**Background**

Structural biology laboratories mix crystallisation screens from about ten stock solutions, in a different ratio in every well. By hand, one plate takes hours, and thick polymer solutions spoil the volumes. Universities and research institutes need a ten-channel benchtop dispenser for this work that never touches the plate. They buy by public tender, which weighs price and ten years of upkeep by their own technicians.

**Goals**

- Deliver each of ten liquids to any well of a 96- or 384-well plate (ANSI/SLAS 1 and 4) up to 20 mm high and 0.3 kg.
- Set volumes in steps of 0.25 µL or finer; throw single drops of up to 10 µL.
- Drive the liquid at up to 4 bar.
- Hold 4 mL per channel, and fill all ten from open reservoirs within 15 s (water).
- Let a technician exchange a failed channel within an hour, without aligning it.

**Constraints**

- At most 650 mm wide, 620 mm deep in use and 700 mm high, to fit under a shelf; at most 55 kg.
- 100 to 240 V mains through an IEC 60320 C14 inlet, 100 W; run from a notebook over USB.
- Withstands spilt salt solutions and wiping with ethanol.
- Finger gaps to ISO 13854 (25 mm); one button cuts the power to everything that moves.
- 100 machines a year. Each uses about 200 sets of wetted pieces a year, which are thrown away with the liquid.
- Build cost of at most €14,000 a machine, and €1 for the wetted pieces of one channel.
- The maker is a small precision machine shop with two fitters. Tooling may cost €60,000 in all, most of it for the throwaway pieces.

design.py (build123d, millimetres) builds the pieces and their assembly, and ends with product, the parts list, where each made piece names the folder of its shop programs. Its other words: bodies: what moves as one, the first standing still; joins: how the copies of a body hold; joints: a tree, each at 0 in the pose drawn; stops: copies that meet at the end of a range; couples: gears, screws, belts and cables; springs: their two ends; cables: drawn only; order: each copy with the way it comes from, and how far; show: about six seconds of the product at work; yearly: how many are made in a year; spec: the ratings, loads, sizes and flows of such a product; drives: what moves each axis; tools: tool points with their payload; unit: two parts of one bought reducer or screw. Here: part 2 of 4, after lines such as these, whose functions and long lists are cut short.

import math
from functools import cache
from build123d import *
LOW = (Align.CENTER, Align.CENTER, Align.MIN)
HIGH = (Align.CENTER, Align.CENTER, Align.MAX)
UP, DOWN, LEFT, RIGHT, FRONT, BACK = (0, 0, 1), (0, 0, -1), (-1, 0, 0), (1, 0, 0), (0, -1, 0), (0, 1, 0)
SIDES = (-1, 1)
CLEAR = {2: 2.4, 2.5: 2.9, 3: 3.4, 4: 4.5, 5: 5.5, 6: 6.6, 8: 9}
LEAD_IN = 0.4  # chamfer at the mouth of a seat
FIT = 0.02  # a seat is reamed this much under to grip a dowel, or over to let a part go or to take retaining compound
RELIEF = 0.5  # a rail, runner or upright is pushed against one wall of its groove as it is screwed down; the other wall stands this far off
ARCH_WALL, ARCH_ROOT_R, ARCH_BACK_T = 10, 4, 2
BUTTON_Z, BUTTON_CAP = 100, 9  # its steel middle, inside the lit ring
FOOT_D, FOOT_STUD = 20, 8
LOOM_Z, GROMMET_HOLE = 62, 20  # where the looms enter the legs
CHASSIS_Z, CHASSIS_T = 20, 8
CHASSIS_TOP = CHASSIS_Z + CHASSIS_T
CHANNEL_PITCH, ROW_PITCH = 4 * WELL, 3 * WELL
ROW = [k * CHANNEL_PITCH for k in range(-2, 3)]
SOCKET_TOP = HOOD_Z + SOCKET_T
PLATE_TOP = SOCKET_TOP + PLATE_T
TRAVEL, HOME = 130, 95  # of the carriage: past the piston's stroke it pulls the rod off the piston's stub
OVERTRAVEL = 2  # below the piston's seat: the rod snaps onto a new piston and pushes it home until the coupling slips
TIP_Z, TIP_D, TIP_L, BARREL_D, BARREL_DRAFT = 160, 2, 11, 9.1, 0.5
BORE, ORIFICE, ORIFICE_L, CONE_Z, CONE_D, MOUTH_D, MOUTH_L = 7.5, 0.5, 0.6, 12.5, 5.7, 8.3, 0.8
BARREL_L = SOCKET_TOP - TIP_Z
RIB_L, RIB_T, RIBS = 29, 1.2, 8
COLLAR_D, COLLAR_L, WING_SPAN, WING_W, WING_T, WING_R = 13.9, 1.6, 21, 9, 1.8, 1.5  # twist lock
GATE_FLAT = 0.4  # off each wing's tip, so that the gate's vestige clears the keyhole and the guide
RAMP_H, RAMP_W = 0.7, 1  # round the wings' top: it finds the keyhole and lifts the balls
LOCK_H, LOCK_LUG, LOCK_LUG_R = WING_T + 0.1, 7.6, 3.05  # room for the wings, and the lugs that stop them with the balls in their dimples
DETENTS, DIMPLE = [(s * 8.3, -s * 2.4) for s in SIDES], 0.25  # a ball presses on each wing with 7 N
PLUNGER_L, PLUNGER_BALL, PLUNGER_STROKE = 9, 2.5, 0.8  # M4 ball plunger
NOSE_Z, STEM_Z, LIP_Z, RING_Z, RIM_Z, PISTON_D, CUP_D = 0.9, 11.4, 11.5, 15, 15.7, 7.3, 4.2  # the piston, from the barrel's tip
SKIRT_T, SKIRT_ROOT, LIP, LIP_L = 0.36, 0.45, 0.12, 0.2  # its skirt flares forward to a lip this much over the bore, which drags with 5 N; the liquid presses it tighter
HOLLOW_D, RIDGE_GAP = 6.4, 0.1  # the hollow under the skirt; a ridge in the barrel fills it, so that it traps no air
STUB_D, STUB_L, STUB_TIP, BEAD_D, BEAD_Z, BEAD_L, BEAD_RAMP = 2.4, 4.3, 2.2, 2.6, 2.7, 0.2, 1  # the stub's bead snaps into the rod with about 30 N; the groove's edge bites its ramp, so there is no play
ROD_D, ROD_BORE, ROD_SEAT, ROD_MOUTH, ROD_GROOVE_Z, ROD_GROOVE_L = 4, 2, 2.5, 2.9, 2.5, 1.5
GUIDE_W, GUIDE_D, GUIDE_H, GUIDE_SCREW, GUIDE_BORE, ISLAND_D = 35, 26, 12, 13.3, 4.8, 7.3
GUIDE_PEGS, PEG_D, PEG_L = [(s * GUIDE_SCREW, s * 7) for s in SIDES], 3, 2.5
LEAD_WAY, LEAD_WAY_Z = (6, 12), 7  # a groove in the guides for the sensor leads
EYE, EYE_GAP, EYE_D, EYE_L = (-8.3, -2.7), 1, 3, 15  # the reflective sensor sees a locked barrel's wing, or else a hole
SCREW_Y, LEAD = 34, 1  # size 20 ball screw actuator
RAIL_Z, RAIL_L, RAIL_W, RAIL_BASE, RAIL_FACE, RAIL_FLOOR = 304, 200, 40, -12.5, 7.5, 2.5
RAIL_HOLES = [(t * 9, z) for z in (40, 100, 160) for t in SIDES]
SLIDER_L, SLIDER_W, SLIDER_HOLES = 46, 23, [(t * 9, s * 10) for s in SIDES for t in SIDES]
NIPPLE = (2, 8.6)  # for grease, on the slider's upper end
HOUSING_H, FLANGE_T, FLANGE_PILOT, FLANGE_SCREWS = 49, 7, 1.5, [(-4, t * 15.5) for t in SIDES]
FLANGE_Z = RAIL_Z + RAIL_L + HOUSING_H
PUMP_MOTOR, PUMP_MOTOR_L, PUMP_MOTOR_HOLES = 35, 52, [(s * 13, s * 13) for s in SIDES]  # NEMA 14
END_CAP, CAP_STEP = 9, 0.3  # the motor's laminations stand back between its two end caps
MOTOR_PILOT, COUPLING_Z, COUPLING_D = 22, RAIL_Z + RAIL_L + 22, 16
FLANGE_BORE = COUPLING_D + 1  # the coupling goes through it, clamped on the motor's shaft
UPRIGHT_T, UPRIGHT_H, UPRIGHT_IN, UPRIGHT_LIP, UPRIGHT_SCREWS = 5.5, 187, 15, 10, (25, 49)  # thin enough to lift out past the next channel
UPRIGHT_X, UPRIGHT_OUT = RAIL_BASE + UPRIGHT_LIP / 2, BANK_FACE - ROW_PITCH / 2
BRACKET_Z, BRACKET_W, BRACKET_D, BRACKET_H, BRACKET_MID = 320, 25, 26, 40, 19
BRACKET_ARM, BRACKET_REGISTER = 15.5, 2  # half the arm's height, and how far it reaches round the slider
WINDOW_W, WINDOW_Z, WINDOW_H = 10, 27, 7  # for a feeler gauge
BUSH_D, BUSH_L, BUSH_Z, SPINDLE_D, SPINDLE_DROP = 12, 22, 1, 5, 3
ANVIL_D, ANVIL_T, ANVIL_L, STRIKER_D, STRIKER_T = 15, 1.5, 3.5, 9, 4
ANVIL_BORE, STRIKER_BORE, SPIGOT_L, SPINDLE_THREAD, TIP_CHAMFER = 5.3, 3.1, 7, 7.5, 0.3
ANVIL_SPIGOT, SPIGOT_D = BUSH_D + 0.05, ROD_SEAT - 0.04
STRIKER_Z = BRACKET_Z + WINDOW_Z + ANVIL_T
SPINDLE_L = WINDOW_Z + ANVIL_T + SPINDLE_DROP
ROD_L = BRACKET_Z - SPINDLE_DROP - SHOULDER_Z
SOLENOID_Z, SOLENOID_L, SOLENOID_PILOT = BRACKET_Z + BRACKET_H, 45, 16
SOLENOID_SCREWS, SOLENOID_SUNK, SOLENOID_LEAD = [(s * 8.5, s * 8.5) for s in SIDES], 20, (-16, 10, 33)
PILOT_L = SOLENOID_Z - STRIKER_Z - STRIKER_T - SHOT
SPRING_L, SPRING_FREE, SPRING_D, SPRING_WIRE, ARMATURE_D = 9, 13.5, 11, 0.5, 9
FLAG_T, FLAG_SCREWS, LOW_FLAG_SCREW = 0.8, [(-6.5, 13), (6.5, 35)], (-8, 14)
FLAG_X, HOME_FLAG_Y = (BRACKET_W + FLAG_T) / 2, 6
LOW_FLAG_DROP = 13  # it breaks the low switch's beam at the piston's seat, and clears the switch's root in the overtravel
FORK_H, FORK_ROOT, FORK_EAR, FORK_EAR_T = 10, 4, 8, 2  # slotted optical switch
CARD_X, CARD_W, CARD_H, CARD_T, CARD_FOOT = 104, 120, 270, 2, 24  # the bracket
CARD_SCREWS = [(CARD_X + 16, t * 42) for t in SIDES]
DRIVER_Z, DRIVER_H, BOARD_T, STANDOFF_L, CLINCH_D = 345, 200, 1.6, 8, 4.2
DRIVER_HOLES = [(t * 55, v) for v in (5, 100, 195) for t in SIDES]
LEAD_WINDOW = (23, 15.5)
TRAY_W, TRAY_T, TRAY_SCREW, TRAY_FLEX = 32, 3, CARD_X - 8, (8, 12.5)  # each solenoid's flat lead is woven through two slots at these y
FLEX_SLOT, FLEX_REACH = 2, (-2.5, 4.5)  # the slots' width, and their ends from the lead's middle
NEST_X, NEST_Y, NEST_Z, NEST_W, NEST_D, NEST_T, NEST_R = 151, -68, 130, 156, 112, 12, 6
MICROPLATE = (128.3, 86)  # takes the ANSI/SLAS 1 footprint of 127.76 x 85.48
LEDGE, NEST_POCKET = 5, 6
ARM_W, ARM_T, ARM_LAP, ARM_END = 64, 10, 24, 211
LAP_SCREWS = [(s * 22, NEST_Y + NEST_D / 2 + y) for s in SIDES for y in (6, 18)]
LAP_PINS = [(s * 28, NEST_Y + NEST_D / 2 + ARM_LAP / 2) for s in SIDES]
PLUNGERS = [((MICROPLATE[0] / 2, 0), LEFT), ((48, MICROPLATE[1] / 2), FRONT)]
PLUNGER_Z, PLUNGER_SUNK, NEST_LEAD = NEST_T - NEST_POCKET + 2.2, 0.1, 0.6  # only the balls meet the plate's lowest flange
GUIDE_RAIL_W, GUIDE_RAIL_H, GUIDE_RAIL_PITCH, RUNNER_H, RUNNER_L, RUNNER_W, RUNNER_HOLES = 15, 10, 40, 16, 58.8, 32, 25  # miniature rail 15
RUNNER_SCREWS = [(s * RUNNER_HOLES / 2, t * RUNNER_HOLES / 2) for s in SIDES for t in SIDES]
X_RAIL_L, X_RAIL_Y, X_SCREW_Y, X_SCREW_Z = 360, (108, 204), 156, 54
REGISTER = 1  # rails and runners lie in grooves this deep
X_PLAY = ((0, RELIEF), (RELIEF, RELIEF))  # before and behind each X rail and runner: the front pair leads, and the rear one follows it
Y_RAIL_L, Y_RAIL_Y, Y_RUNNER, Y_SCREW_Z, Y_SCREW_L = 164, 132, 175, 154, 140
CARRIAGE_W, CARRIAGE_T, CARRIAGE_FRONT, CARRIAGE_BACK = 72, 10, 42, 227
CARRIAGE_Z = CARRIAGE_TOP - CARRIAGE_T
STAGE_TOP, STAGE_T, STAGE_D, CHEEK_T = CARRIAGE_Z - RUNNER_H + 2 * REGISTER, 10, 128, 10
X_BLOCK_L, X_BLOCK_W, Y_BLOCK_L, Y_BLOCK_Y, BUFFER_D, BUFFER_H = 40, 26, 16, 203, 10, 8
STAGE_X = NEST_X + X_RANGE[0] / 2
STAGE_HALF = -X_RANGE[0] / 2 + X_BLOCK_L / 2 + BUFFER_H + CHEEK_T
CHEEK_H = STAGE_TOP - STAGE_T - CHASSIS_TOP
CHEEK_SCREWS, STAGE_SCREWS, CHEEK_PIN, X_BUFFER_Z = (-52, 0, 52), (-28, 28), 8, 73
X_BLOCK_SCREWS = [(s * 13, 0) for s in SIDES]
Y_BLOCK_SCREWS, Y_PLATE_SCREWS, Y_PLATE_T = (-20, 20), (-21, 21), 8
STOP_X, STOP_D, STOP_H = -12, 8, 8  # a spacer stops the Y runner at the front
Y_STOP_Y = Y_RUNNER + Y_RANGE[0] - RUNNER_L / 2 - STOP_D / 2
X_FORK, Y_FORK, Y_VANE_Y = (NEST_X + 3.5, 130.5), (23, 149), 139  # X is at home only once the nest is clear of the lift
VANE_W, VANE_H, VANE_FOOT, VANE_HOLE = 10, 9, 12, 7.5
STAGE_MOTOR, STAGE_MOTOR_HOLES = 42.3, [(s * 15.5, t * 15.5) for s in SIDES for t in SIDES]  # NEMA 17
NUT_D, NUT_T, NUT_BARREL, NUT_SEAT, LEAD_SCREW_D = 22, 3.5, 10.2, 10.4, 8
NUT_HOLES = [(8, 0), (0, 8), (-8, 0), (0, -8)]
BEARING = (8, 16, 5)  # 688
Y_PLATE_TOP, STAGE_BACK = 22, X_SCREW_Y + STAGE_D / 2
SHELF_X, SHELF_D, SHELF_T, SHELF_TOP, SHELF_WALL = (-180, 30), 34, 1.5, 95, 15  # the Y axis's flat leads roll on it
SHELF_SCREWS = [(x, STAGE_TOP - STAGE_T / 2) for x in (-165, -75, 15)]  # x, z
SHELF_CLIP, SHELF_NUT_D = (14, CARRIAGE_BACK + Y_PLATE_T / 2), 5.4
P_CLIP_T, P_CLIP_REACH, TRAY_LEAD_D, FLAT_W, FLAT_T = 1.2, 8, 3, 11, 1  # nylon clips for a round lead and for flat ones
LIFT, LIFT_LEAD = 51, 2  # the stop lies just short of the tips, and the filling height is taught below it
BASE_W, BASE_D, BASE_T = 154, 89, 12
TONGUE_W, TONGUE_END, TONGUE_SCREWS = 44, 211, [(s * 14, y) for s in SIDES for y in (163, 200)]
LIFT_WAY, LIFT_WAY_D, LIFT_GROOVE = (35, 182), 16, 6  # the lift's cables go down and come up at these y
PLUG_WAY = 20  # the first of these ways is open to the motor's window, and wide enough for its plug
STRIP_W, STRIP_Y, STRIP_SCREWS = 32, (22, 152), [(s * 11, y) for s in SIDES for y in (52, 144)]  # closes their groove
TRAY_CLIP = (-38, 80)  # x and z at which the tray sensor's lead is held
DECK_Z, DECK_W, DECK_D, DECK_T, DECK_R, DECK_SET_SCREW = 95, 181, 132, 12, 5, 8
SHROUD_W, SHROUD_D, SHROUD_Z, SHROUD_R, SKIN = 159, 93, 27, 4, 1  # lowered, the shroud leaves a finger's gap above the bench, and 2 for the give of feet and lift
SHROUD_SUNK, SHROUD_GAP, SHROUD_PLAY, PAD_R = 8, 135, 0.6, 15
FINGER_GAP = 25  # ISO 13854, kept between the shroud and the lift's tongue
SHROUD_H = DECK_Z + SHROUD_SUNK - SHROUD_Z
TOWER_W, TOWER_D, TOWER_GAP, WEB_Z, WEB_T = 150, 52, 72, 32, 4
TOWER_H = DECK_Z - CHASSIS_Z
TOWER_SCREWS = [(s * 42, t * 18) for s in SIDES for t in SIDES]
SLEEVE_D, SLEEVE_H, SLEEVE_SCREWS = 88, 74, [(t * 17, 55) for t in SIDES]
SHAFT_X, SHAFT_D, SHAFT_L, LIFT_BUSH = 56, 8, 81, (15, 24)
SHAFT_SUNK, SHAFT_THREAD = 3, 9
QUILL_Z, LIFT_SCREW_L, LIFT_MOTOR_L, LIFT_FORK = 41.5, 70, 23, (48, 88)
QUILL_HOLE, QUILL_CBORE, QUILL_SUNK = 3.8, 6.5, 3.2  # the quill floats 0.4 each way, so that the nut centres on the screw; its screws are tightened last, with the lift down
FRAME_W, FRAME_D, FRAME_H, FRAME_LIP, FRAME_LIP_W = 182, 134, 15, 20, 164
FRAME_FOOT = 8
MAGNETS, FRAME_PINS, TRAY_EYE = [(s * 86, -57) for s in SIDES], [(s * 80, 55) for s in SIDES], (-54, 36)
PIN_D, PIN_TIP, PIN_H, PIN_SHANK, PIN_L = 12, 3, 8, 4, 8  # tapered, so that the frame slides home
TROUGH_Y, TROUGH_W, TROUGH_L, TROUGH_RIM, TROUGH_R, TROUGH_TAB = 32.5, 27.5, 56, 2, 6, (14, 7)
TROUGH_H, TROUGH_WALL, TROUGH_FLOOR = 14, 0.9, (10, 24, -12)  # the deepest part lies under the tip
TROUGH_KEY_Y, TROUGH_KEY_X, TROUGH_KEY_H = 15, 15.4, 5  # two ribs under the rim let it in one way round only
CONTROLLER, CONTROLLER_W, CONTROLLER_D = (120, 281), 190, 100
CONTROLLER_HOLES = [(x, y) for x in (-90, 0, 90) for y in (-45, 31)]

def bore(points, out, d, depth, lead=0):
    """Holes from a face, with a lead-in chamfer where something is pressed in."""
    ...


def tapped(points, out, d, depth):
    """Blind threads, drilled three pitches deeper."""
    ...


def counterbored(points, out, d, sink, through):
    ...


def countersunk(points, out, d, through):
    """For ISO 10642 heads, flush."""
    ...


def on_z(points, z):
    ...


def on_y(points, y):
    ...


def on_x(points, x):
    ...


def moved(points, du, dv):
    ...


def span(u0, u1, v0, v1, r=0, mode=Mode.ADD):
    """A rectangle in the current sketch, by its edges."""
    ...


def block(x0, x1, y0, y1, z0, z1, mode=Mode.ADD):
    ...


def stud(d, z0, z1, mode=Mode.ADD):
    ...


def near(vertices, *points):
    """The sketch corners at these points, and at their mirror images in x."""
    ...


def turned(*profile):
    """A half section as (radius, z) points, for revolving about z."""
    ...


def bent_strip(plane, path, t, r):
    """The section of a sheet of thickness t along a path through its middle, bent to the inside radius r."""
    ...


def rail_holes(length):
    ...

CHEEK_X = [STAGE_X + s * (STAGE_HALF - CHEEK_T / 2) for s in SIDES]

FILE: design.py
def make_board_bracket():
    mid = CARD_T / 2
    with BuildPart() as bracket:
        extrude(bent_strip(Plane.XZ, [(CARD_FOOT, mid), (mid, mid), (mid, CARD_H - mid), (-14, CARD_H - mid)], CARD_T, CARD_T), amount=CARD_W / 2, both=True)
        bore(on_z(moved(CARD_SCREWS, -CARD_X, 0), 0), DOWN, CLEAR[4], CARD_T)
        bore(on_x(moved(DRIVER_HOLES, 0, DRIVER_Z - PLATE_TOP), 0), LEFT, CLINCH_D, CARD_T)
        bore([(TRAY_SCREW - CARD_X, 0, CARD_H)], UP, CLINCH_D, CARD_T)
        with BuildSketch(Plane.YZ):  # way for the sensor leads
            with Locations(LEAD_WINDOW):
                RectangleRounded(14, 10, 2)
        extrude(amount=CARD_T, mode=Mode.SUBTRACT)
    return bracket.part


def make_cable_tray():
    """Of plastic, so that it doesn't chafe the leads. A slit opens each pair of slots to the edge, so that a lead goes in and out with its plug on."""
    shut, mouth = FLEX_REACH
    with BuildPart() as tray:
        with BuildSketch():
            RectangleRounded(2 * CARD_X - 6, TRAY_W, 3)
            with Locations(*[(s * TRAY_SCREW, 0) for s in SIDES]):
                Circle(CLEAR[3] / 2, mode=Mode.SUBTRACT)
            with GridLocations(CHANNEL_PITCH, TRAY_W - 8, 5, 2):  # for cable ties
                SlotOverall(7, 2.5, mode=Mode.SUBTRACT)
            with Locations(*[Rot(Z=turn) * Pos(x + SOLENOID_LEAD[0], 0) for turn in (0, 180) for x in ROW]):
                for y in TRAY_FLEX:
                    span(shut, mouth, y - FLEX_SLOT / 2, y + FLEX_SLOT / 2, 0.8, Mode.SUBTRACT)
                span(mouth - FLEX_SLOT, mouth, TRAY_FLEX[0], TRAY_W, mode=Mode.SUBTRACT)
        extrude(amount=TRAY_T)
    return tray.part


def make_driver_board():
    with BuildPart() as board:
        with BuildSketch():
            span(-CARD_W / 2, CARD_W / 2, 0, DRIVER_H)
            with Locations(*DRIVER_HOLES):
                Circle(1.6, mode=Mode.SUBTRACT)
        extrude(amount=BOARD_T)
    return board.part


def make_controller_board():
    with BuildPart() as board:
        with BuildSketch():
            Rectangle(CONTROLLER_W, CONTROLLER_D)
            with Locations(*CONTROLLER_HOLES):
                Circle(1.6, mode=Mode.SUBTRACT)
        extrude(amount=BOARD_T)
    return board.part


# ---- One channel


def make_upright():
    lip = SCREW_Y + RAIL_W / 2
    with BuildPart() as upright:
        with BuildSketch():
            span(RAIL_BASE - UPRIGHT_T, RAIL_BASE, UPRIGHT_IN, UPRIGHT_OUT)
            span(RAIL_BASE, RAIL_BASE + UPRIGHT_LIP, lip, UPRIGHT_OUT)  # the rail is pushed against this lip
        extrude(amount=UPRIGHT_H)
        bore(on_x(moved(RAIL_HOLES, SCREW_Y, RAIL_Z - SOCKET_TOP), RAIL_BASE), RIGHT, 3, UPRIGHT_T)
        bore([(UPRIGHT_X, UPRIGHT_OUT, z) for z in UPRIGHT_SCREWS], BACK, 4, UPRIGHT_OUT - lip)
    return upright.part


def make_motor_flange():
    with BuildPart() as flange:
        with BuildSketch():
            Rectangle(PUMP_MOTOR, RAIL_W)
        extrude(amount=FLANGE_T)
        stud(19.9, -FLANGE_PILOT, 0)  # pilot in the actuator's housing
        bore([(0, 0, FLANGE_T)], UP, MOTOR_PILOT + 0.05, 2.5, LEAD_IN)
        bore([(0, 0, FLANGE_T)], UP, FLANGE_BORE, FLANGE_T + 2)
        counterbored(on_z(FLANGE_SCREWS, FLANGE_T), UP, 3, 3.5, FLANGE_T)
        bore(on_z(PUMP_MOTOR_HOLES, FLANGE_T), UP, 3, FLANGE_T)
        tapped([(FLAG_X - FORK_EAR, -RAIL_W / 2, FLANGE_T / 2)], FRONT, 2.5, 5)
    return flange.part


def make_bracket():
    """Sits astride the actuator's slider, and holds ball bush, anvil and solenoid in one stepped bore."""
    half = BRACKET_W / 2
    with BuildPart() as bracket:
        with BuildSketch(Plane.YZ.offset(-half)) as side:
            span(-BRACKET_D / 2, BRACKET_D / 2, 0, BRACKET_H)
            span(0, SCREW_Y + SLIDER_W / 2 + 4, BRACKET_MID - BRACKET_ARM, BRACKET_MID + BRACKET_ARM)
            fillet([v for v in side.vertices() if abs(v.X - BRACKET_D / 2) < 0.01 and 1 < v.Y < BRACKET_H - 1], 3.2)
            span(-WINDOW_W / 2, WINDOW_W / 2, WINDOW_Z, WINDOW_Z + WINDOW_H, 2.2, Mode.SUBTRACT)
        extrude(amount=BRACKET_W)
        block(-half, RAIL_FACE - BRACKET_REGISTER, BRACKET_D / 2, 2 * SCREW_Y, 0, BRACKET_H, Mode.SUBTRACT)
        block(-half, RAIL_FACE, SCREW_Y - SLIDER_W / 2, SCREW_Y + SLIDER_W / 2, 0, BRACKET_H, Mode.SUBTRACT)
        counterbored(on_x(moved(SLIDER_HOLES, SCREW_Y, BRACKET_MID), half), RIGHT, 3, 3, half - RAIL_FACE)
        bore([(0, 0, BRACKET_H)], UP, SOLENOID_PILOT + 0.05, BRACKET_H - WINDOW_Z, LEAD_IN)
        bore([(0, 0, WINDOW_Z)], UP, BUSH_D + FIT, WINDOW_Z - BUSH_Z)
        bore([(0, 0, 0)], DOWN, BUSH_D - 3, BUSH_Z)
        counterbored(on_z(SOLENOID_SCREWS, 0), DOWN, 3, SOLENOID_SUNK, BRACKET_H)
        tapped(on_x([LOW_FLAG_SCREW], half), RIGHT, 2.5, 5.5)
    return bracket.part


def make_anvil():
    r, hole = ANVIL_SPIGOT / 2, ANVIL_BORE / 2
    with BuildPart() as anvil:
        revolve(turned((hole, -ANVIL_L), (r - LEAD_IN, -ANVIL_L), (r, LEAD_IN - ANVIL_L), (r, 0), (ANVIL_D / 2, 0), (ANVIL_D / 2, ANVIL_T), (hole, ANVIL_T)), Axis.Z)
    return anvil.part


def make_striker():
    with BuildPart() as striker:
        Cylinder(STRIKER_D / 2, STRIKER_T, align=LOW)
        bore([(0, 0, 0)], DOWN, STRIKER_BORE, STRIKER_T)
    return striker.part


def make_spindle():
    """Runs in the ball bush. Screwed onto the solenoid's shaft it clamps the striker; the rod is bonded onto its pilot, against its shoulder."""
    r, spigot, c = SPINDLE_D / 2, SPIGOT_D / 2, TIP_CHAMFER
    with BuildPart() as spindle:
        revolve(turned((0, -SPIGOT_L), (spigot - c, -SPIGOT_L), (spigot, c - SPIGOT_L), (spigot, 0), (r - c, 0), (r, c), (r, SPINDLE_L - c), (r - c, SPINDLE_L), (0, SPINDLE_L)), Axis.Z)
        tapped([(0, 0, SPINDLE_L)], UP, 3, SPINDLE_THREAD)
    return spindle.part


def make_rod():
    """Faced and reamed at both ends; the piston's bead snaps into the groove in the lower one."""
    with BuildPart() as rod:
        Cylinder(ROD_D / 2, ROD_L, align=LOW)
        bore([(0, 0, 0)], DOWN, ROD_BORE, ROD_L)
        for end, out in ((0, DOWN), (ROD_L, UP)):
            bore([(0, 0, end)], out, ROD_SEAT, SPIGOT_L + 1, (ROD_MOUTH - ROD_SEAT) / 2)
        stud(ROD_MOUTH, ROD_GROOVE_Z, ROD_GROOVE_Z + ROD_GROOVE_L, Mode.SUBTRACT)
    return rod.part


def make_armature_spring():
    """Carries the weight of armature and rod, so that the piston's friction alone holds them."""
    with BuildPart() as spring:
        stud(SPRING_D, 0, SPRING_L)
        stud(SPRING_D - 2 * SPRING_WIRE, 0, SPRING_L, Mode.SUBTRACT)
    return spring.part


def make_home_flag():
    top = FLANGE_Z + FLANGE_T / 2 - HOME - SOLENOID_Z
    with BuildPart() as flag:
        with BuildSketch(Plane.YZ) as outline:
            span(-10.5, 10.5, 8, 40, 2)
            span(HOME_FLAG_Y - 2.5, HOME_FLAG_Y + 2.5, 30, top, 1)
            fillet([v for v in outline.vertices() if abs(v.X - HOME_FLAG_Y + 2.5) + abs(v.Y - 40) < 0.01], 2)
            with Locations(*FLAG_SCREWS):
                Circle(CLEAR[2.5] / 2, mode=Mode.SUBTRACT)
        extrude(amount=FLAG_T)
    return flag.part


def make_low_flag():
    y, z = LOW_FLAG_SCREW
    with BuildPart() as flag:
        with BuildSketch(Plane.YZ):
            span(y - 3, y + 3, -LOW_FLAG_DROP, z + 8, 2)
            with Locations((y, z)):
                SlotOverall(5.5, 2.7, rotation=90, mode=Mode.SUBTRACT)  # too short to let it reach the switch's root
        extrude(amount=FLAG_T)
    return flag.part


def make_piston_guide():
    """Roofs the barrel's wings and leads the rod in; its island stands in the barrel's mouth and strips the piston off the rod."""
    with BuildPart() as guide:
        with BuildSketch():
            RectangleRounded(GUIDE_W, GUIDE_D, 3)
        extrude(amount=GUIDE_H)
        with BuildSketch() as lock:
            Circle(WING_SPAN / 2 + 0.2)
            with Locations(*[(s * LOCK_LUG, s * LOCK_LUG) for s in SIDES]):  # the wings turn under the balls first and reach the eye last
                Circle(LOCK_LUG_R, mode=Mode.SUBTRACT)
            fillet([v for v in lock.vertices() if v.X * v.Y > 1 and math.hypot(v.X, v.Y) > WING_SPAN / 2], 1.1)
            Circle(ISLAND_D / 2, mode=Mode.SUBTRACT)
        extrude(amount=LOCK_H, mode=Mode.SUBTRACT)
        with Locations(*on_z(GUIDE_PEGS, 0)):
            Cylinder((PEG_D - FIT) / 2, PEG_L, align=HIGH)
        block(-GUIDE_W, GUIDE_W, *LEAD_WAY, LEAD_WAY_Z, GUIDE_H, Mode.SUBTRACT)
        bore([(0, 0, GUIDE_H)], UP, GUIDE_BORE, GUIDE_H, lead=1.5)
        bore([(s * GUIDE_SCREW, 0, GUIDE_H) for s in SIDES], UP, CLEAR[2.5], GUIDE_H)
        bore(on_z([EYE], GUIDE_H), UP, EYE_D, GUIDE_H - LOCK_H)
        bore(on_z(DETENTS, GUIDE_H), UP, 4, GUIDE_H - LOCK_H)
        tapped([(FLAG_X - FORK_EAR, LOW_FLAG_SCREW[0], GUIDE_H)], UP, 2.5, 7)
    return guide.part


def barrel_radius(z):
    return BARREL_D / 2 + (z - TIP_L) * math.tan(math.radians(BARREL_DRAFT))


def cone_radius(z):
    """Of the cone inside the barrel's tip."""
    return ORIFICE / 2 + (CONE_D - ORIFICE) / 2 * (z - ORIFICE_L) / (CONE_Z - ORIFICE_L)


def barrel_core():
    """The bore, which is parallel so that the lip seals and meters alike over the whole stroke."""
    top, crest, floor = BARREL_L + WING_T, CONE_Z - RIDGE_GAP, LIP_Z - 2 * RIDGE_GAP
    ridge = [(cone_radius(crest), crest), (HOLLOW_D / 2, crest), (BORE / 2 - SKIRT_T, floor), (BORE / 2, floor)]
    with BuildPart() as core:
        revolve(turned((0, 0), (ORIFICE / 2, 0), (ORIFICE / 2, ORIFICE_L), *ridge, (BORE / 2, top - MOUTH_L), (MOUTH_D / 2, top), (0, top)), Axis.Z)
    return core.part


def make_barrel():
    neck, root, top = barrel_radius(BARREL_L), barrel_radius(BARREL_L - RIB_L), BARREL_L + WING_T
    with BuildPart() as barrel:
        revolve(turned((0, 0), (TIP_D / 2, 0), (BARREL_D / 2, TIP_L), (neck, BARREL_L), (0, BARREL_L)), Axis.Z)
        for k in range(RIBS):
            for z, reach, thick in ((BARREL_L - RIB_L, root - 0.1, RIB_T / 2), (BARREL_L - COLLAR_L, COLLAR_D / 2 - 0.2, RIB_T)):
                with BuildSketch(Plane.XY.offset(z).rotated((0, 0, 360 * k / RIBS))):
                    span(root - 0.5, reach, -thick / 2, thick / 2)
            loft()
        with BuildSketch(Plane.XY.offset(BARREL_L)) as wings:
            Rectangle(WING_SPAN - 2 * GATE_FLAT, WING_W)
            Circle(WING_SPAN / 2, mode=Mode.INTERSECT)
            fillet([v for v in wings.vertices() if abs(v.Y) > 1], WING_R)
        extrude(amount=WING_T)
        chamfer(barrel.edges().group_by(Axis.Z)[-1], RAMP_W, RAMP_H, reference=barrel.faces().sort_by(Axis.Z)[-1])
        revolve(turned((0, BARREL_L - COLLAR_L), (COLLAR_D / 2, BARREL_L - COLLAR_L), (COLLAR_D / 2, top - RAMP_H), (COLLAR_D / 2 - RAMP_W, top), (0, top)), Axis.Z)
        add(barrel_core(), mode=Mode.SUBTRACT)
        with Locations(*on_z(DETENTS, top + PLUNGER_BALL / 2 - DIMPLE)):
            Sphere(PLUNGER_BALL / 2, mode=Mode.SUBTRACT)
    return barrel.part


def make_piston():
    """Its nose fills the barrel's cone, and its skirt opens toward the liquid. The rod goes into the cup inside the guide ring and snaps onto the bead of the stub."""
    r, neck, hollow, lip, cup, stub, bead = PISTON_D / 2, CONE_D / 2, HOLLOW_D / 2, (BORE + LIP) / 2, CUP_D / 2, STUB_D / 2, BEAD_D / 2
    nose = [(0, NOSE_Z), (cone_radius(NOSE_Z), NOSE_Z), (neck, CONE_Z)]
    skirt = [(hollow, CONE_Z), (lip - SKIRT_T, LIP_Z), (lip, LIP_Z), (lip, LIP_Z + LIP_L), (hollow + SKIRT_T, CONE_Z + SKIRT_ROOT / 3), (hollow, CONE_Z + SKIRT_ROOT), (neck, CONE_Z + SKIRT_ROOT)]
    stem = [(neck, RING_Z), (r, RING_Z), (r, RIM_Z), (cup + LEAD_IN, RIM_Z), (cup + 0.05, RIM_Z - LEAD_IN), (cup, STEM_Z)]
    grip = [(stub, 0), (stub, BEAD_Z - BEAD_RAMP), (bead, BEAD_Z), (bead, BEAD_Z + BEAD_L), (STUB_TIP / 2, STUB_L), (0, STUB_L)]
    with BuildPart() as piston:
        with BuildSketch(Plane.XZ) as section:
            Polygon(*nose, *skirt, *stem, *[(u, STEM_Z + z) for u, z in grip], align=None)
            fillet(near(section.vertices(), (neck, CONE_Z + SKIRT_ROOT), (neck, RING_Z), (stub, STEM_Z)), 0.2)
            fillet(near(section.vertices(), (neck, CONE_Z), (hollow, CONE_Z), (cup, STEM_Z)), 0.1)
        revolve(axis=Axis.Z)
    return piston.part


# ---- Plate stage


def cheek_blank():
    with BuildPart() as cheek:
        with BuildSketch(Plane.YZ):
            span(-STAGE_D / 2, STAGE_D / 2, 0, CHEEK_H)
        extrude(amount=CHEEK_T / 2, both=True)
        tapped([(0, y, 0) for y in CHEEK_SCREWS], DOWN, 5, 10)
        tapped([(0, y, CHEEK_H) for y in STAGE_SCREWS], UP, 4, 10)
        bore([(0, CHEEK_PIN, CHEEK_H)], UP, 4 - FIT, 11, LEAD_IN)
        bore([(CHEEK_T / 2, 0, X_BUFFER_Z - CHASSIS_TOP)], RIGHT, 4, CHEEK_T)
    return cheek.part


def make_motor_cheek():
    z = X_SCREW_Z - CHASSIS_TOP
    with BuildPart() as cheek:
        add(cheek_blank())
        bore([(-CHEEK_T / 2, 0, z)], LEFT, MOTOR_PILOT + 0.05, CHEEK_T, LEAD_IN)
        bore(on_x(moved(STAGE_MOTOR_HOLES, 0, z), -CHEEK_T / 2), LEFT, CLEAR[3], CHEEK_T)
    return cheek.part


def make_bearing_cheek():
    seat = [(CHEEK_T / 2, 0, X_SCREW_Z - CHASSIS_TOP)]
    with BuildPart() as cheek:
        add(cheek_blank())
        bore(seat, RIGHT, BEARING[1] - FIT / 2, BEARING[2] + 1, LEAD_IN)
        bore(seat, RIGHT, BEARING[1] - 2, CHEEK_T)
    return cheek.part


def x_grooves(width, half, y0=0):
    """For the two X rails, or for their runners."""
    with BuildSketch() as grooves:
        for y, (before, behind) in zip(X_RAIL_Y, X_PLAY):
            span(-half, half, y - y0 - width / 2 - before, y - y0 + width / 2 + behind)
    return grooves.sketch


def make_stage_plate():
    with BuildPart() as plate:
        with BuildSketch():
            RectangleRounded(2 * STAGE_HALF, STAGE_D, 3)
            RectangleRounded(2 * (STAGE_HALF - CHEEK_T - 1), X_BLOCK_W + 3, 6.5, mode=Mode.SUBTRACT)
        extrude(amount=STAGE_T)
        with BuildSketch(Plane.XY.offset(STAGE_T)):
            add(x_grooves(GUIDE_RAIL_W, STAGE_HALF, X_SCREW_Y))
        extrude(amount=-REGISTER, mode=Mode.SUBTRACT)
        counterbored([(x - STAGE_X, y, STAGE_T) for x in CHEEK_X for y in STAGE_SCREWS], UP, 4, 4.5, STAGE_T)
        bore([(x - STAGE_X, CHEEK_PIN, STAGE_T) for x in CHEEK_X], UP, 4 + FIT, STAGE_T)
        bore([(x, y - X_SCREW_Y, STAGE_T) for x in rail_holes(X_RAIL_L) for y in X_RAIL_Y], UP, 3, STAGE_T)
        bore([(X_FORK[0] - STAGE_X, X_FORK[1] + FORK_EAR - X_SCREW_Y, STAGE_T)], UP, 2.5, STAGE_T)
        tapped([(x - STAGE_X, STAGE_D / 2, STAGE_T / 2) for x, _ in SHELF_SCREWS], BACK, 3, 7.5)
    return plate.part


def make_cable_shelf():
    y, z, wall = STAGE_BACK + SHELF_T / 2, SHELF_TOP - SHELF_T / 2, STAGE_BACK + SHELF_D - SHELF_T / 2
    with BuildPart() as shelf:
        extrude(bent_strip(Plane.YZ.offset(SHELF_X[0]), [(y, STAGE_TOP - STAGE_T), (y, z), (wall, z), (wall, SHELF_TOP + SHELF_WALL)], SHELF_T, SHELF_T), amount=SHELF_X[1] - SHELF_X[0], dir=RIGHT)
        bore(on_y(SHELF_SCREWS, STAGE_BACK), FRONT, CLEAR[3], SHELF_T)
        bore([(*SHELF_CLIP, SHELF_TOP)], UP, SHELF_NUT_D, SHELF_T)
    return shelf.part

def make_carriage():
    with BuildPart() as carriage:
        with BuildSketch() as outline:
            span(-CARRIAGE_W / 2, CARRIAGE_W / 2, CARRIAGE_FRONT, CARRIAGE_BACK)
            chamfer(near(outline.vertices(), (CARRIAGE_W / 2, CARRIAGE_FRONT)), 22)
        extrude(amount=CARRIAGE_T)
        extrude(x_grooves(RUNNER_W, CARRIAGE_W / 2), amount=REGISTER, dir=UP, mode=Mode.SUBTRACT)
        block(-GUIDE_RAIL_W / 2, GUIDE_RAIL_W / 2 + RELIEF, CARRIAGE_FRONT, CARRIAGE_BACK, CARRIAGE_T - REGISTER, CARRIAGE_T, Mode.SUBTRACT)
        counterbored([(u, y + v, CARRIAGE_T) for y in X_RAIL_Y for u, v in RUNNER_SCREWS], UP, 3, 4.5, CARRIAGE_T)
        counterbored(on_z(moved(X_BLOCK_SCREWS, 0, X_SCREW_Y), CARRIAGE_T), UP, 4, 4.5, CARRIAGE_T)
        bore([(0, Y_RAIL_Y + y, CARRIAGE_T) for y in rail_holes(Y_RAIL_L)] + [(0, X_FORK[1] + VANE_HOLE, CARRIAGE_T)], UP, 3, CARRIAGE_T)
        bore([(Y_FORK[0] + FORK_EAR, Y_FORK[1], CARRIAGE_T)], UP, 2.5, CARRIAGE_T)
        bore([(STOP_X, Y_STOP_Y, CARRIAGE_T)], UP, 4, CARRIAGE_T)
        tapped([(x, CARRIAGE_BACK, CARRIAGE_T / 2) for x in Y_PLATE_SCREWS], BACK, 4, 9.5)
    return carriage.part


def make_x_nut_block():
    """Built about the screw's axis."""
    top = CARRIAGE_Z - X_SCREW_Z
    with BuildPart() as lug:
        with BuildSketch(Plane.YZ):
            span(-X_BLOCK_W / 2, X_BLOCK_W / 2, -X_BLOCK_W / 2, top)
        extrude(amount=X_BLOCK_L / 2, both=True)
        bore([(-X_BLOCK_L / 2, 0, 0)], LEFT, NUT_SEAT, X_BLOCK_L, LEAD_IN)
        tapped(on_x(NUT_HOLES, -X_BLOCK_L / 2), LEFT, 3, 7.5)
        tapped(on_z(X_BLOCK_SCREWS, top), UP, 4, 10)
    return lug.part


def make_y_nut_block():
    """Built about the screw's axis."""
    sole = NEST_Z + ARM_T - Y_SCREW_Z
    with BuildPart() as lug:
        with BuildSketch(Plane.XZ) as outline:
            span(-13, 13, sole, 13)
            span(-26, 26, sole, sole + 6)
            fillet(near(outline.vertices(), (13, 13), (13, sole + 6)), 3.2)
        extrude(amount=Y_BLOCK_L / 2, both=True)
        bore([(0, Y_BLOCK_L / 2, 0)], BACK, NUT_SEAT, Y_BLOCK_L, LEAD_IN)
        tapped(on_y(NUT_HOLES, Y_BLOCK_L / 2), BACK, 3, 7.5)
        bore([(x, 0, sole) for x in Y_BLOCK_SCREWS], DOWN, CLEAR[4], 6)
    return lug.part


def make_y_motor_plate():
    """Built about the screw's axis, on the face that meets the carriage."""
    foot = CARRIAGE_Z - Y_SCREW_Z
    with BuildPart() as plate:
        with BuildSketch(Plane.XZ):
            span(-26, 26, foot, Y_PLATE_TOP, 3)
        extrude(amount=-Y_PLATE_T)
        bore([(0, Y_PLATE_T, 0)], BACK, MOTOR_PILOT + 0.05, Y_PLATE_T, LEAD_IN)
        bore(on_y(STAGE_MOTOR_HOLES, 0), FRONT, CLEAR[3], Y_PLATE_T)
        bore([(x, 0, foot + CARRIAGE_T / 2) for x in Y_PLATE_SCREWS], FRONT, CLEAR[4], Y_PLATE_T)
        bore([(0, 0, NEST_Z + ARM_T / 2 - Y_SCREW_Z)], FRONT, 4, Y_PLATE_T)
        tapped([(0, Y_PLATE_T / 2, Y_PLATE_TOP)], UP, 4, 6.5)
    return plate.part


def runner_seat():
    """Under the arm, open to its rear end."""
    with BuildSketch() as seat:
        span(-RUNNER_W / 2, RUNNER_W / 2 + RELIEF, Y_RUNNER - RUNNER_L / 2 - 5, ARM_END + 10, 4.5)
    return seat.sketch


def make_arm():
    start = NEST_Y + NEST_D / 2
    with BuildPart() as arm:
        with BuildSketch():
            span(-ARM_W / 2, ARM_W / 2, start, ARM_END, 3)
        extrude(amount=ARM_T)
        block(-ARM_W, ARM_W, start, start + ARM_LAP, NEST_T - NEST_POCKET, ARM_T, Mode.SUBTRACT)  # half lap under the nest
        extrude(runner_seat(), amount=REGISTER, dir=UP, mode=Mode.SUBTRACT)
        counterbored(on_z(moved(RUNNER_SCREWS, 0, Y_RUNNER), ARM_T), UP, 3, 4.5, ARM_T)
        bore(on_z(LAP_PINS, 0), DOWN, 3 - FIT, ARM_T, LEAD_IN)
        bore(on_z(LAP_SCREWS + [(Y_FORK[0] - VANE_HOLE, Y_VANE_Y)], 0), DOWN, 3, ARM_T)
        bore([(x, Y_BLOCK_Y, 0) for x in Y_BLOCK_SCREWS], DOWN, 4, ARM_T)
    return arm.part


def make_nest():
    w, d = MICROPLATE
    with BuildPart() as nest:
        with BuildSketch():
            RectangleRounded(NEST_W, NEST_D, NEST_R)
            RectangleRounded(w - 2 * LEDGE, d - 2 * LEDGE, 5, mode=Mode.SUBTRACT)
        extrude(amount=NEST_T)
        with BuildSketch(Plane.XY.offset(NEST_T)) as lap:
            span(-ARM_W, ARM_W, NEST_D / 2 - 5, NEST_D / 2)
            span(-ARM_W / 2, ARM_W / 2, NEST_D / 2, NEST_D / 2 + ARM_LAP - 0.2)
            fillet(near(lap.vertices(), (ARM_W / 2, NEST_D / 2)), 3.2)
        extrude(amount=-NEST_POCKET)
        with BuildSketch(Plane.XY.offset(NEST_T)):
            Rectangle(w + 2 * NEST_LEAD, d + 2 * NEST_LEAD)
        extrude(amount=-NEST_LEAD, taper=45, mode=Mode.SUBTRACT)
        with BuildSketch(Plane.XY.offset(NEST_T)):
            Rectangle(w, d)
            with GridLocations(w - 4, d - 4, 2, 2):  # corner reliefs
                Circle(3.5)
        extrude(amount=-NEST_POCKET, mode=Mode.SUBTRACT)
        bore(on_z(moved(LAP_SCREWS, 0, -NEST_Y), NEST_T), UP, CLEAR[3], NEST_T)
        bore(on_z(moved(LAP_PINS, 0, -NEST_Y), NEST_T - NEST_POCKET), DOWN, 3 + FIT, 4.5, LEAD_IN)
        for (x, y), way in PLUNGERS:
            bore([(x, y, PLUNGER_Z)], way, 4, 15)
    return nest.part


def make_vane():
    """Hangs under a moving part and breaks the beam of its home switch."""
    with BuildPart() as vane:
        extrude(bent_strip(Plane.XZ, [(VANE_FOOT, -FLAG_T / 2), (0, -FLAG_T / 2), (0, -VANE_H)], FLAG_T, FLAG_T), amount=VANE_W / 2, both=True)
        bore([(VANE_HOLE, 0, 0)], UP, CLEAR[3], FLAG_T)
    return vane.part


# ---- Trough lift


def make_lift_base():
    with BuildPart() as base:
        with BuildSketch() as outline:
            RectangleRounded(BASE_W, BASE_D, SHROUD_R)
            span(-TONGUE_W / 2, TONGUE_W / 2, 0, TONGUE_END, 3)
            fillet(near(outline.vertices(), (TONGUE_W / 2, BASE_D / 2)), 4.5)
            RectangleRounded(STAGE_MOTOR + 2, STAGE_MOTOR + 2, 4.5, mode=Mode.SUBTRACT)
            span(-PLUG_WAY / 2, PLUG_WAY / 2, 0, LIFT_WAY[0] + LIFT_WAY_D / 2, LIFT_WAY_D / 2, Mode.SUBTRACT)
        extrude(amount=-BASE_T)
        with BuildSketch(Plane.XY.offset(-BASE_T)):  # cable way
            span(-5, 5, 0, LIFT_WAY[1], 4.5)
        extrude(amount=LIFT_GROOVE, mode=Mode.SUBTRACT)
        bore([(0, LIFT_WAY[1], 0)], UP, LIFT_WAY_D, BASE_T)
        bore([(s * SHAFT_X, 0, 0) for s in SIDES], UP, 13, BASE_T)
        counterbored(on_z(TOWER_SCREWS + TONGUE_SCREWS, -BASE_T), DOWN, 5, 5.5, BASE_T)
        tapped(on_z(STRIP_SCREWS, -BASE_T), DOWN, 3, 6.5)
    return base.part


def make_groove_strip():
    with BuildPart() as strip:
        with BuildSketch():
            span(-STRIP_W / 2, STRIP_W / 2, *STRIP_Y, 3)
            with Locations(*STRIP_SCREWS):
                Circle(CLEAR[3] / 2, mode=Mode.SUBTRACT)
        extrude(amount=SKIN)
    return strip.part


def make_lift_tower():
    web, shafts = WEB_Z - CHASSIS_Z, [(s * SHAFT_X, 0) for s in SIDES]
    with BuildPart() as tower:
        with BuildSketch(Plane.XZ):
            span(-TOWER_W / 2, TOWER_W / 2, 0, TOWER_H)
            span(-TOWER_GAP / 2, TOWER_GAP / 2, web + WEB_T, 2 * TOWER_H, 9, Mode.SUBTRACT)
        extrude(amount=TOWER_D / 2, both=True)
        with BuildSketch():
            RectangleRounded(STAGE_MOTOR + 2, STAGE_MOTOR + 2, 4.5)
        extrude(amount=web, mode=Mode.SUBTRACT)
        bore([(0, 0, web)], DOWN, MOTOR_PILOT + 0.05, WEB_T, LEAD_IN)
        bore(on_z(STAGE_MOTOR_HOLES, web), DOWN, CLEAR[3], WEB_T)
        bore(on_z(shafts, TOWER_H), UP, LIFT_BUSH[0] + FIT, LIFT_BUSH[1] + 1, LEAD_IN)
        bore(on_z(shafts, TOWER_H), UP, SHAFT_D + 1, TOWER_H)
        bore(on_z(shafts, 0), DOWN, 13, TOWER_H - SHAFT_L + LIFT)  # the shaft's washer stops on this shoulder
        tapped(on_z(TOWER_SCREWS, 0), DOWN, 5, 11)
        for s in SIDES:
            tapped(on_x(SLEEVE_SCREWS, s * TOWER_W / 2), (s, 0, 0), 3, 6.5)
        tapped([(LIFT_FORK[0] + FORK_EAR, TOWER_D / 2, LIFT_FORK[1] - CHASSIS_Z)], BACK, 2.5, 5)
        tapped([(TRAY_CLIP[0] - P_CLIP_REACH - TRAY_LEAD_D / 2, TOWER_D / 2, TRAY_CLIP[1] - CHASSIS_Z)], BACK, 4, 6.5)
    return tower.part


def make_lift_shaft():
    r = SHAFT_D / 2
    with BuildPart() as shaft:
        revolve(turned((0, SHAFT_SUNK), (r - LEAD_IN, SHAFT_SUNK), (r, SHAFT_SUNK - LEAD_IN), (r, LEAD_IN - SHAFT_L), (r - LEAD_IN, -SHAFT_L), (0, -SHAFT_L)), Axis.Z)
        tapped([(0, 0, SHAFT_SUNK)], UP, 4, SHAFT_THREAD)
        tapped([(0, 0, -SHAFT_L)], DOWN, 4, SHAFT_THREAD)
    return shaft.part


def make_quill():
    """Carries the lift's nut low down, so that the screw can end inside the deck."""
    long = DECK_Z - QUILL_Z
    with BuildPart() as quill:
        Cylinder(NUT_D / 2, long, align=LOW)
        bore([(0, 0, 0)], DOWN, NUT_SEAT, long)
        tapped(on_z(NUT_HOLES, 0), DOWN, 3, 7.5)
        tapped(on_z(NUT_HOLES[::2], long), UP, 3, 9)
    return quill.part


def make_deck():
    w, d = SHROUD_W - 2 * SKIN, SHROUD_D - 2 * SKIN
    shafts = [(s * SHAFT_X, 0) for s in SIDES]
    with BuildPart() as deck:
        with BuildSketch():
            RectangleRounded(DECK_W, DECK_D, DECK_R)
        extrude(amount=DECK_T)
        with BuildSketch():  # groove for the shroud's rim
            RectangleRounded(w + 9, d + 9, SHROUD_R + 4)
            RectangleRounded(w - 2 * SHROUD_PLAY, d - 2 * SHROUD_PLAY, SHROUD_R - 0.5, mode=Mode.SUBTRACT)
            with Locations(*[(s * (w / 2 - 0.05 - PAD_R), s * DECK_SET_SCREW) for s in SIDES]):  # a pad behind each set screw, where the sheet can give
                Circle(PAD_R, mode=Mode.SUBTRACT)
        extrude(amount=SHROUD_SUNK, mode=Mode.SUBTRACT)
        bore([(0, 0, 0)], DOWN, LEAD_SCREW_D + 1, DECK_T - 4)
        bore(on_z(shafts, 0), DOWN, SHAFT_D + FIT, SHAFT_SUNK, LEAD_IN)
        countersunk(on_z(shafts, DECK_T), UP, 4, DECK_T)
        bore(on_z(NUT_HOLES[::2], DECK_T), UP, QUILL_CBORE, QUILL_SUNK)
        bore(on_z(NUT_HOLES[::2], DECK_T), UP, QUILL_HOLE, DECK_T)
        bore(on_z(MAGNETS, DECK_T), UP, 6.1, 3)
        bore(on_z(FRAME_PINS, DECK_T), UP, PIN_SHANK - FIT, DECK_T, LEAD_IN)
        bore(on_z([TRAY_EYE], DECK_T), UP, EYE_D, DECK_T)
        tapped([(LIFT_FORK[0] - VANE_HOLE, TOWER_D / 2 + FORK_H, 0)], DOWN, 3, 6.5)
        for s in SIDES:
            bore([(s * DECK_W / 2, s * DECK_SET_SCREW, 5)], (s, 0, 0), 3, 9)
    return deck.part


def make_frame_dowel():
    r, c = PIN_SHANK / 2, TIP_CHAMFER
    with BuildPart() as pin:
        revolve(turned((0, -PIN_L), (r - c, -PIN_L), (r, c - PIN_L), (r, 0), (PIN_D / 2, 0), (PIN_D / 2, SKIN), (PIN_TIP / 2, PIN_H), (0, PIN_H)), Axis.Z)
    return pin.part


def make_shroud():
    x, y, gap = (SHROUD_W - SKIN) / 2, (SHROUD_D - SKIN) / 2, SHROUD_GAP / 2
    with BuildPart() as shroud:
        extrude(bent_strip(Plane.XY, [(-gap, y), (-x, y), (-x, -y), (x, -y), (x, y), (gap, y)], SKIN, SHROUD_R - SKIN), amount=SHROUD_H, dir=UP)
    return shroud.part


def make_shroud_back():
    """Welded into the shroud's open back and ground flush."""
    with BuildPart() as back:
        with BuildSketch(Plane.XZ):
            span(-SHROUD_GAP / 2, SHROUD_GAP / 2, 0, SHROUD_H)
            span(-TONGUE_W / 2 - FINGER_GAP, TONGUE_W / 2 + FINGER_GAP, -10, CHASSIS_Z + FINGER_GAP - SHROUD_Z, 5, Mode.SUBTRACT)
        extrude(amount=SKIN)
    return back.part


def make_sleeve():
    """Half of the fixed skirt that closes the lift when the shroud is up."""
    x, y = (TOWER_W + SKIN) / 2, (SLEEVE_D - SKIN) / 2
    with BuildPart() as sleeve:
        extrude(bent_strip(Plane.XY, [(0.3, -y), (x, -y), (x, y), (0.3, y)], SKIN, 2), amount=SLEEVE_H, dir=UP)
        bore(on_x(SLEEVE_SCREWS, TOWER_W / 2), LEFT, CLEAR[3], SKIN)
    return sleeve.part


def make_trough_frame():
    x, y, top, mid = (FRAME_W - SKIN) / 2, (FRAME_D - SKIN) / 2, FRAME_H - SKIN / 2, SKIN / 2
    foot, flat_x, flat_y = FRAME_W / 2 - FRAME_FOOT, FRAME_W / 2 - 2.5 * SKIN, FRAME_D / 2 - 2.5 * SKIN
    with BuildPart() as frame:
        extrude(bent_strip(Plane.XZ, [(-foot, mid), (-x, mid), (-x, top), (x, top), (x, mid), (foot, mid)], SKIN, SKIN), amount=flat_y, both=True)
        extrude(bent_strip(Plane.YZ, [(-y - FRAME_LIP, mid), (-y, mid), (-y, top), (y, top), (y, SKIN)], SKIN, SKIN), amount=flat_x, both=True)
        with BuildSketch() as trim:  # the lip is the handle
            span(-FRAME_W, FRAME_W, -y - 2 * FRAME_LIP, -y - 3)
            span(-FRAME_LIP_W / 2, FRAME_LIP_W / 2, -y - FRAME_LIP, 0, 6, Mode.SUBTRACT)
        extrude(amount=SKIN, mode=Mode.SUBTRACT)
        with BuildSketch(Plane.XY.offset(FRAME_H)):
            with GridLocations(CHANNEL_PITCH, 2 * TROUGH_Y, 5, 2):
                RectangleRounded(TROUGH_W + 0.5, TROUGH_L + 0.5, TROUGH_R)
            with GridLocations(CHANNEL_PITCH, 2 * (TROUGH_Y + TROUGH_KEY_Y), 5, 2):  # for the troughs' keys
                Rectangle(2 * TROUGH_KEY_X + 0.6, 2)
        extrude(amount=-SKIN, mode=Mode.SUBTRACT)
        bore(on_z(FRAME_PINS, 0), DOWN, PIN_D + 0.4, SKIN)  # notches for the deck's dowels
    return frame.part


def trough_body(wall=0):
    w, long, y = TROUGH_FLOOR
    with BuildPart() as body:
        with BuildSketch(Plane.XY.offset(wall - TROUGH_H)):
            with Locations((0, y)):
                RectangleRounded(w - wall, long - wall, 4 - wall / 2)
        with BuildSketch():
            RectangleRounded(TROUGH_W - 2.4 * wall, TROUGH_L - 3 * wall, TROUGH_R - wall)
        loft()
        if wall:
            extrude(body.faces().sort_by(Axis.Z)[-1], amount=wall, taper=-10)
    return body.part


def make_trough():
    with BuildPart() as trough:
        add(trough_body())
        with BuildSketch():
            with Locations((0, TROUGH_KEY_Y)):
                Rectangle(2 * TROUGH_KEY_X, TROUGH_WALL)
        extrude(amount=-TROUGH_KEY_H, taper=1)
        with BuildSketch():
            RectangleRounded(TROUGH_W + 2 * TROUGH_RIM, TROUGH_L + 2 * TROUGH_RIM, TROUGH_R + TROUGH_RIM)
            span(-TROUGH_TAB[0] / 2, TROUGH_TAB[0] / 2, 0, TROUGH_L / 2 + TROUGH_RIM + TROUGH_TAB[1], 3)
        extrude(amount=TROUGH_WALL)
        add(trough_body(TROUGH_WALL), mode=Mode.SUBTRACT)
    return trough.part


# ---- Bought units


def make_actuator_rail():
    """Size 20 ball screw actuator, built about its screw: U rail, end bearing and coupling housing."""
    half, top = RAIL_W / 2, RAIL_L + HOUSING_H
    with BuildPart() as rail:
        block(RAIL_BASE, 2.5, -half, half, 0, RAIL_L)
        block(RAIL_BASE + RAIL_FLOOR + 3, 3, -SLIDER_W / 2, SLIDER_W / 2, 0, RAIL_L, Mode.SUBTRACT)
        counterbored(on_x(RAIL_HOLES, 2.5), RIGHT, 3, 15 - RAIL_FLOOR, 15)
        block(RAIL_BASE, 5.5, -half, half, -9, 0)
        block(-PUMP_MOTOR / 2, PUMP_MOTOR / 2, -half, half, RAIL_L, top)
        stud(20, RAIL_L + 12, top, Mode.SUBTRACT)
        block(0, PUMP_MOTOR, -12, 12, RAIL_L + 12, top - 12, Mode.SUBTRACT)
        block(-PUMP_MOTOR, 0, -5, 5, RAIL_L + 12, top - 12, Mode.SUBTRACT)
        block(-8, 8, -RAIL_W, RAIL_W, RAIL_L + 12, top - 12, Mode.SUBTRACT)
        stud(12, 0, BRACKET_Z + BRACKET_MID - SLIDER_L / 2 - OVERTRAVEL - RAIL_Z)  # the two end stops
        stud(12, BRACKET_Z + BRACKET_MID + SLIDER_L / 2 + TRAVEL - RAIL_Z, RAIL_L)
        stud(6.2, 0, RAIL_L, Mode.SUBTRACT)
        stud(4.06, -8, top, Mode.SUBTRACT)
        tapped(on_z(FLANGE_SCREWS, top), UP, 3, 6)
    return rail.part


def make_ball_screw():
    with BuildPart() as screw:
        stud(6, 0.1, RAIL_L - 0.1)
        stud(4, -7, COUPLING_Z - RAIL_Z + 8)
    return screw.part


def make_slider():
    with BuildPart() as slider:
        block(RAIL_BASE + RAIL_FLOOR + 3.5, RAIL_FACE, 0.03 - SLIDER_W / 2, SLIDER_W / 2 - 0.03, -SLIDER_L / 2, SLIDER_L / 2)
        stud(6.06, -SLIDER_L, SLIDER_L, Mode.SUBTRACT)
        bore(on_x(SLIDER_HOLES, RAIL_FACE), RIGHT, 3, 4.5)
        with Locations((*NIPPLE, SLIDER_L / 2)):
            Cylinder(2, 2, align=LOW)
            Cylinder(1.3, 5, align=LOW)
    return slider.part


def make_coupling():
    """Set on its own actuator, against a force gauge, to slip at 68 N of thrust, 14 bar, before the screw can push harder than a syringe bears. Its hubs and collar are drawn as one piece"""
    with BuildPart() as coupling:
        stud(13, 0, 20)
        stud(COUPLING_D, 6, 14)
        stud(4, 0, 10, Mode.SUBTRACT)
        stud(5, 10, 20, Mode.SUBTRACT)
    return coupling.part


def make_pump_motor():
    """NEMA 14 for rear mounting, shaft down: two corners take its tie screws, and two are clear through for long screws."""
    with BuildPart() as motor:
        with BuildSketch() as outline:
            Rectangle(PUMP_MOTOR, PUMP_MOTOR)
            chamfer(outline.vertices(), 2.5)
        extrude(amount=PUMP_MOTOR_L)
        with BuildSketch(Plane.XY.offset(END_CAP)):
            add(outline.sketch)
            add(offset(outline.sketch, -CAP_STEP, mode=Mode.PRIVATE), mode=Mode.SUBTRACT)
        extrude(amount=PUMP_MOTOR_L - 2 * END_CAP, mode=Mode.SUBTRACT)
        stud(MOTOR_PILOT, -2, 0)
        block(-7, 7, 0, PUMP_MOTOR / 2 + 5, PUMP_MOTOR_L - 17, PUMP_MOTOR_L)  # socket for the leads
        stud(5.06, -2, 8.5, Mode.SUBTRACT)
        counterbored(on_z(PUMP_MOTOR_HOLES, PUMP_MOTOR_L), UP, 3, 3, PUMP_MOTOR_L)
    return motor.part


def make_pump_shaft():
    with BuildPart() as shaft:
        stud(5, -22, 8)
    return shaft.part


def make_solenoid():
    """Face-mounted, on a pilot whose end stops the striker; its flat lead leaves downward through a strain relief."""
    x, y, z = SOLENOID_LEAD
    with BuildPart() as case:
        with BuildSketch():
            RectangleRounded(BRACKET_W, BRACKET_W, 1.5)
        extrude(amount=SOLENOID_L)
        stud(SOLENOID_PILOT, -PILOT_L, 0)
        block(x - 2, 1 - BRACKET_W / 2, y - 2, y + 1, z, z + 8)
        stud(4.1, -PILOT_L, SOLENOID_L, Mode.SUBTRACT)
        stud(ARMATURE_D + 0.1, 19.5, SOLENOID_L, Mode.SUBTRACT)
        bore(on_z(SOLENOID_SCREWS, 0), DOWN, 3, 6.5)
        bore(on_x(FLAG_SCREWS, BRACKET_W / 2), RIGHT, 2.5, 4)
    return case.part


def make_armature():
    with BuildPart() as armature:
        stud(3, STRIKER_Z - 6 - SOLENOID_Z, 0)
        stud(4, STRIKER_Z + STRIKER_T - SOLENOID_Z, 20)
        stud(ARMATURE_D, 20, SOLENOID_L + SPRING_L)
        bore([(0, 0, SOLENOID_L + SPRING_L)], UP, 4, 7)
    return armature.part


def make_ball_bush(shaft, d, length):
    with BuildPart() as bush:
        stud(d, 0, length)
        chamfer(bush.edges().filter_by(GeomType.CIRCLE), 0.3)
        stud(shaft + 0.04, 0, length, Mode.SUBTRACT)
    return bush.part


def make_fork_switch():
    """The vane passes along y; the ear lies toward -x."""
    with BuildPart() as fork:
        block(-5, 5, -3, 3, 0, FORK_H)
        block(-FORK_EAR - 3, 0, -3, 3, 0, FORK_EAR_T)
        block(-1.5, 1.5, -3, 3, FORK_ROOT, FORK_H, Mode.SUBTRACT)
        bore([(-FORK_EAR, 0, FORK_EAR_T)], UP, 2.7, FORK_EAR_T)
    return fork.part


def make_eye():
    with BuildPart() as eye:
        stud(EYE_D, 0, EYE_L)
    return eye.part


def make_stage_motor(length):
    """NEMA 17 with a lead screw for its shaft, which points up."""
    with BuildPart() as motor:
        with BuildSketch() as outline:
            Rectangle(STAGE_MOTOR, STAGE_MOTOR)
            chamfer(outline.vertices(), 4.5)
        extrude(amount=-length)
        stud(MOTOR_PILOT, 0, 2)
        stud(LEAD_SCREW_D + 0.1, -7, 2, Mode.SUBTRACT)
        bore(on_z(STAGE_MOTOR_HOLES, 0), UP, 3, 4.5)
        block(-8, 8, STAGE_MOTOR / 2 - 6, STAGE_MOTOR, 1.5 - length, 6.5 - length, Mode.SUBTRACT)  # socket for the leads
    return motor.part


def make_lead_screw(length, journal=0):
    with BuildPart() as screw:
        stud(LEAD_SCREW_D, -6.8, length - journal)
        stud(LEAD_SCREW_D - FIT * bool(journal), 0, length)
        chamfer(screw.edges().group_by(Axis.Z)[-1], 0.8)
    return screw.part


def make_lead_nut():
    with BuildPart() as nut:
        stud(NUT_BARREL, -NUT_T - 1.5, 10)
        stud(NUT_D, -NUT_T, 0)
        stud(LEAD_SCREW_D + 0.1, -10, 10, Mode.SUBTRACT)
        bore(on_z(NUT_HOLES, 0), UP, 3.5, NUT_T)
    return nut.part


def rail_section(play):
    w, waist, h = GUIDE_RAIL_W / 2 + play, 6.3 + play, GUIDE_RAIL_H + play
    half = [(w, 0), (w, 4.5), (waist, 5.8), (waist, 6.8), (w, 8), (w, h - 0.5), (w - 0.5, h)]
    with BuildSketch(Plane.YZ) as section:
        Polygon(*half, *[(-y, z) for y, z in half[::-1]], align=None)
    return section.sketch


def make_guide_rail(length):
    with BuildPart() as rail:
        extrude(rail_section(0), amount=length / 2, both=True)
        counterbored([(x, 0, GUIDE_RAIL_H) for x in rail_holes(length)], UP, 3, 4.5, GUIDE_RAIL_H)
    return rail.part


def make_runner():
    with BuildPart() as runner:
        block(-21.7, 21.7, -RUNNER_W / 2, RUNNER_W / 2, 4, RUNNER_H)
        block(-RUNNER_L / 2, RUNNER_L / 2, 0.5 - RUNNER_W / 2, RUNNER_W / 2 - 0.5, 4, RUNNER_H - 0.6)  # end caps with their wipers
        extrude(rail_section(0.05), amount=RUNNER_L, both=True, mode=Mode.SUBTRACT)
        bore(on_z(RUNNER_SCREWS, RUNNER_H), UP, 3, 4)
    return runner.part


def make_ring(inside, outside, width):
    """A bearing's ring, a washer or a spacer."""
    with BuildPart() as ring:
        stud(outside, 0, width)
        stud(inside, 0, width, Mode.SUBTRACT)
    return ring.part


def make_buffer(d, height, thread):
    """Rubber on a stud, which points down into the work; also a foot."""
    with BuildPart() as buffer:
        stud(d, 0, height)
        fillet(buffer.edges().group_by(Axis.Z)[-1], d / 20)
        stud(thread, -FOOT_STUD, 0)
    return buffer.part


def make_plunger(out):
    """Drawn as one piece, with its ball this far out"""
    with BuildPart() as plunger:
        stud(4, -PLUNGER_L, 0)
        with Locations((0, 0, out - PLUNGER_BALL / 2)):
            Sphere(PLUNGER_BALL / 2)
        block(-2, 2, -0.3, 0.3, -PLUNGER_L, 0.7 - PLUNGER_L, Mode.SUBTRACT)
    return plunger.part


def make_flat_clip():
    """Built about its screw and drawn shut; the flat leads run along y on the -x side."""
    with BuildPart() as clip:
        block(-5 - FLAT_W - P_CLIP_T, 5, -5, 5, 0, 2 * P_CLIP_T + FLAT_T)
        block(-5 - FLAT_W, -5, -5, 5, P_CLIP_T, P_CLIP_T + FLAT_T, Mode.SUBTRACT)
        block(-4, 5, -5, 5, 2 * P_CLIP_T, 2 * P_CLIP_T + FLAT_T, Mode.SUBTRACT)
        bore([(0, 0, 0)], DOWN, 4.4, 2 * P_CLIP_T)
    return clip.part


def make_p_clip(d):
    """Built about its screw and drawn shut; the cable runs along y on the -x side."""
    x, r = -P_CLIP_REACH - d / 2, d / 2 + P_CLIP_T
    with BuildPart() as clip:
        with BuildSketch(Plane.XZ):
            span(x, 5, 0, 2 * P_CLIP_T)
            with Locations((x, r)):
                Circle(r)
                Circle(d / 2, mode=Mode.SUBTRACT)
        extrude(amount=5, both=True)
        bore([(0, 0, 0)], DOWN, 4.4, 2 * P_CLIP_T)
    return clip.part


def make_magnet():
    with BuildPart() as magnet:
        stud(6, 0, 3)
    return magnet.part


def make_grommet():
    r = GROMMET_HOLE / 2
    with BuildPart() as grommet:
        revolve(turned((7.5, 2), (7.5, -ARCH_BACK_T - 2), (r + 2.5, -ARCH_BACK_T - 2), (r + 2.5, -ARCH_BACK_T), (r, -ARCH_BACK_T), (r, 0), (r + 2.5, 0), (r + 2.5, 2)), Axis.Z)
    return grommet.part


def make_button_light():
    with BuildPart() as light:
        revolve(turned((BUTTON_CAP / 2, 0.4), (9, 0.4), (9, 1.2), (8.5, 1.2), (8.5, 2), (BUTTON_CAP / 2, 2)), Axis.Z)
    return light.part


def make_button():
    """Body and cap as one piece"""
    with BuildPart() as button:
        revolve(turned((0, -30), (8.5, -30), (8.5, -16), (9.5, -16), (9.5, 0), (11, 0), (11, 1.2), (10.2, 2), (BUTTON_CAP / 2, 2), (BUTTON_CAP / 2 - 0.3, 2.3), (0, 2.3)), Axis.Z)
        add(make_button_light(), mode=Mode.SUBTRACT)
        with Locations((0, 0, -33.5)), GridLocations(6, 6, 2, 2):
            Box(0.5, 2.8, 7)
    return button.part
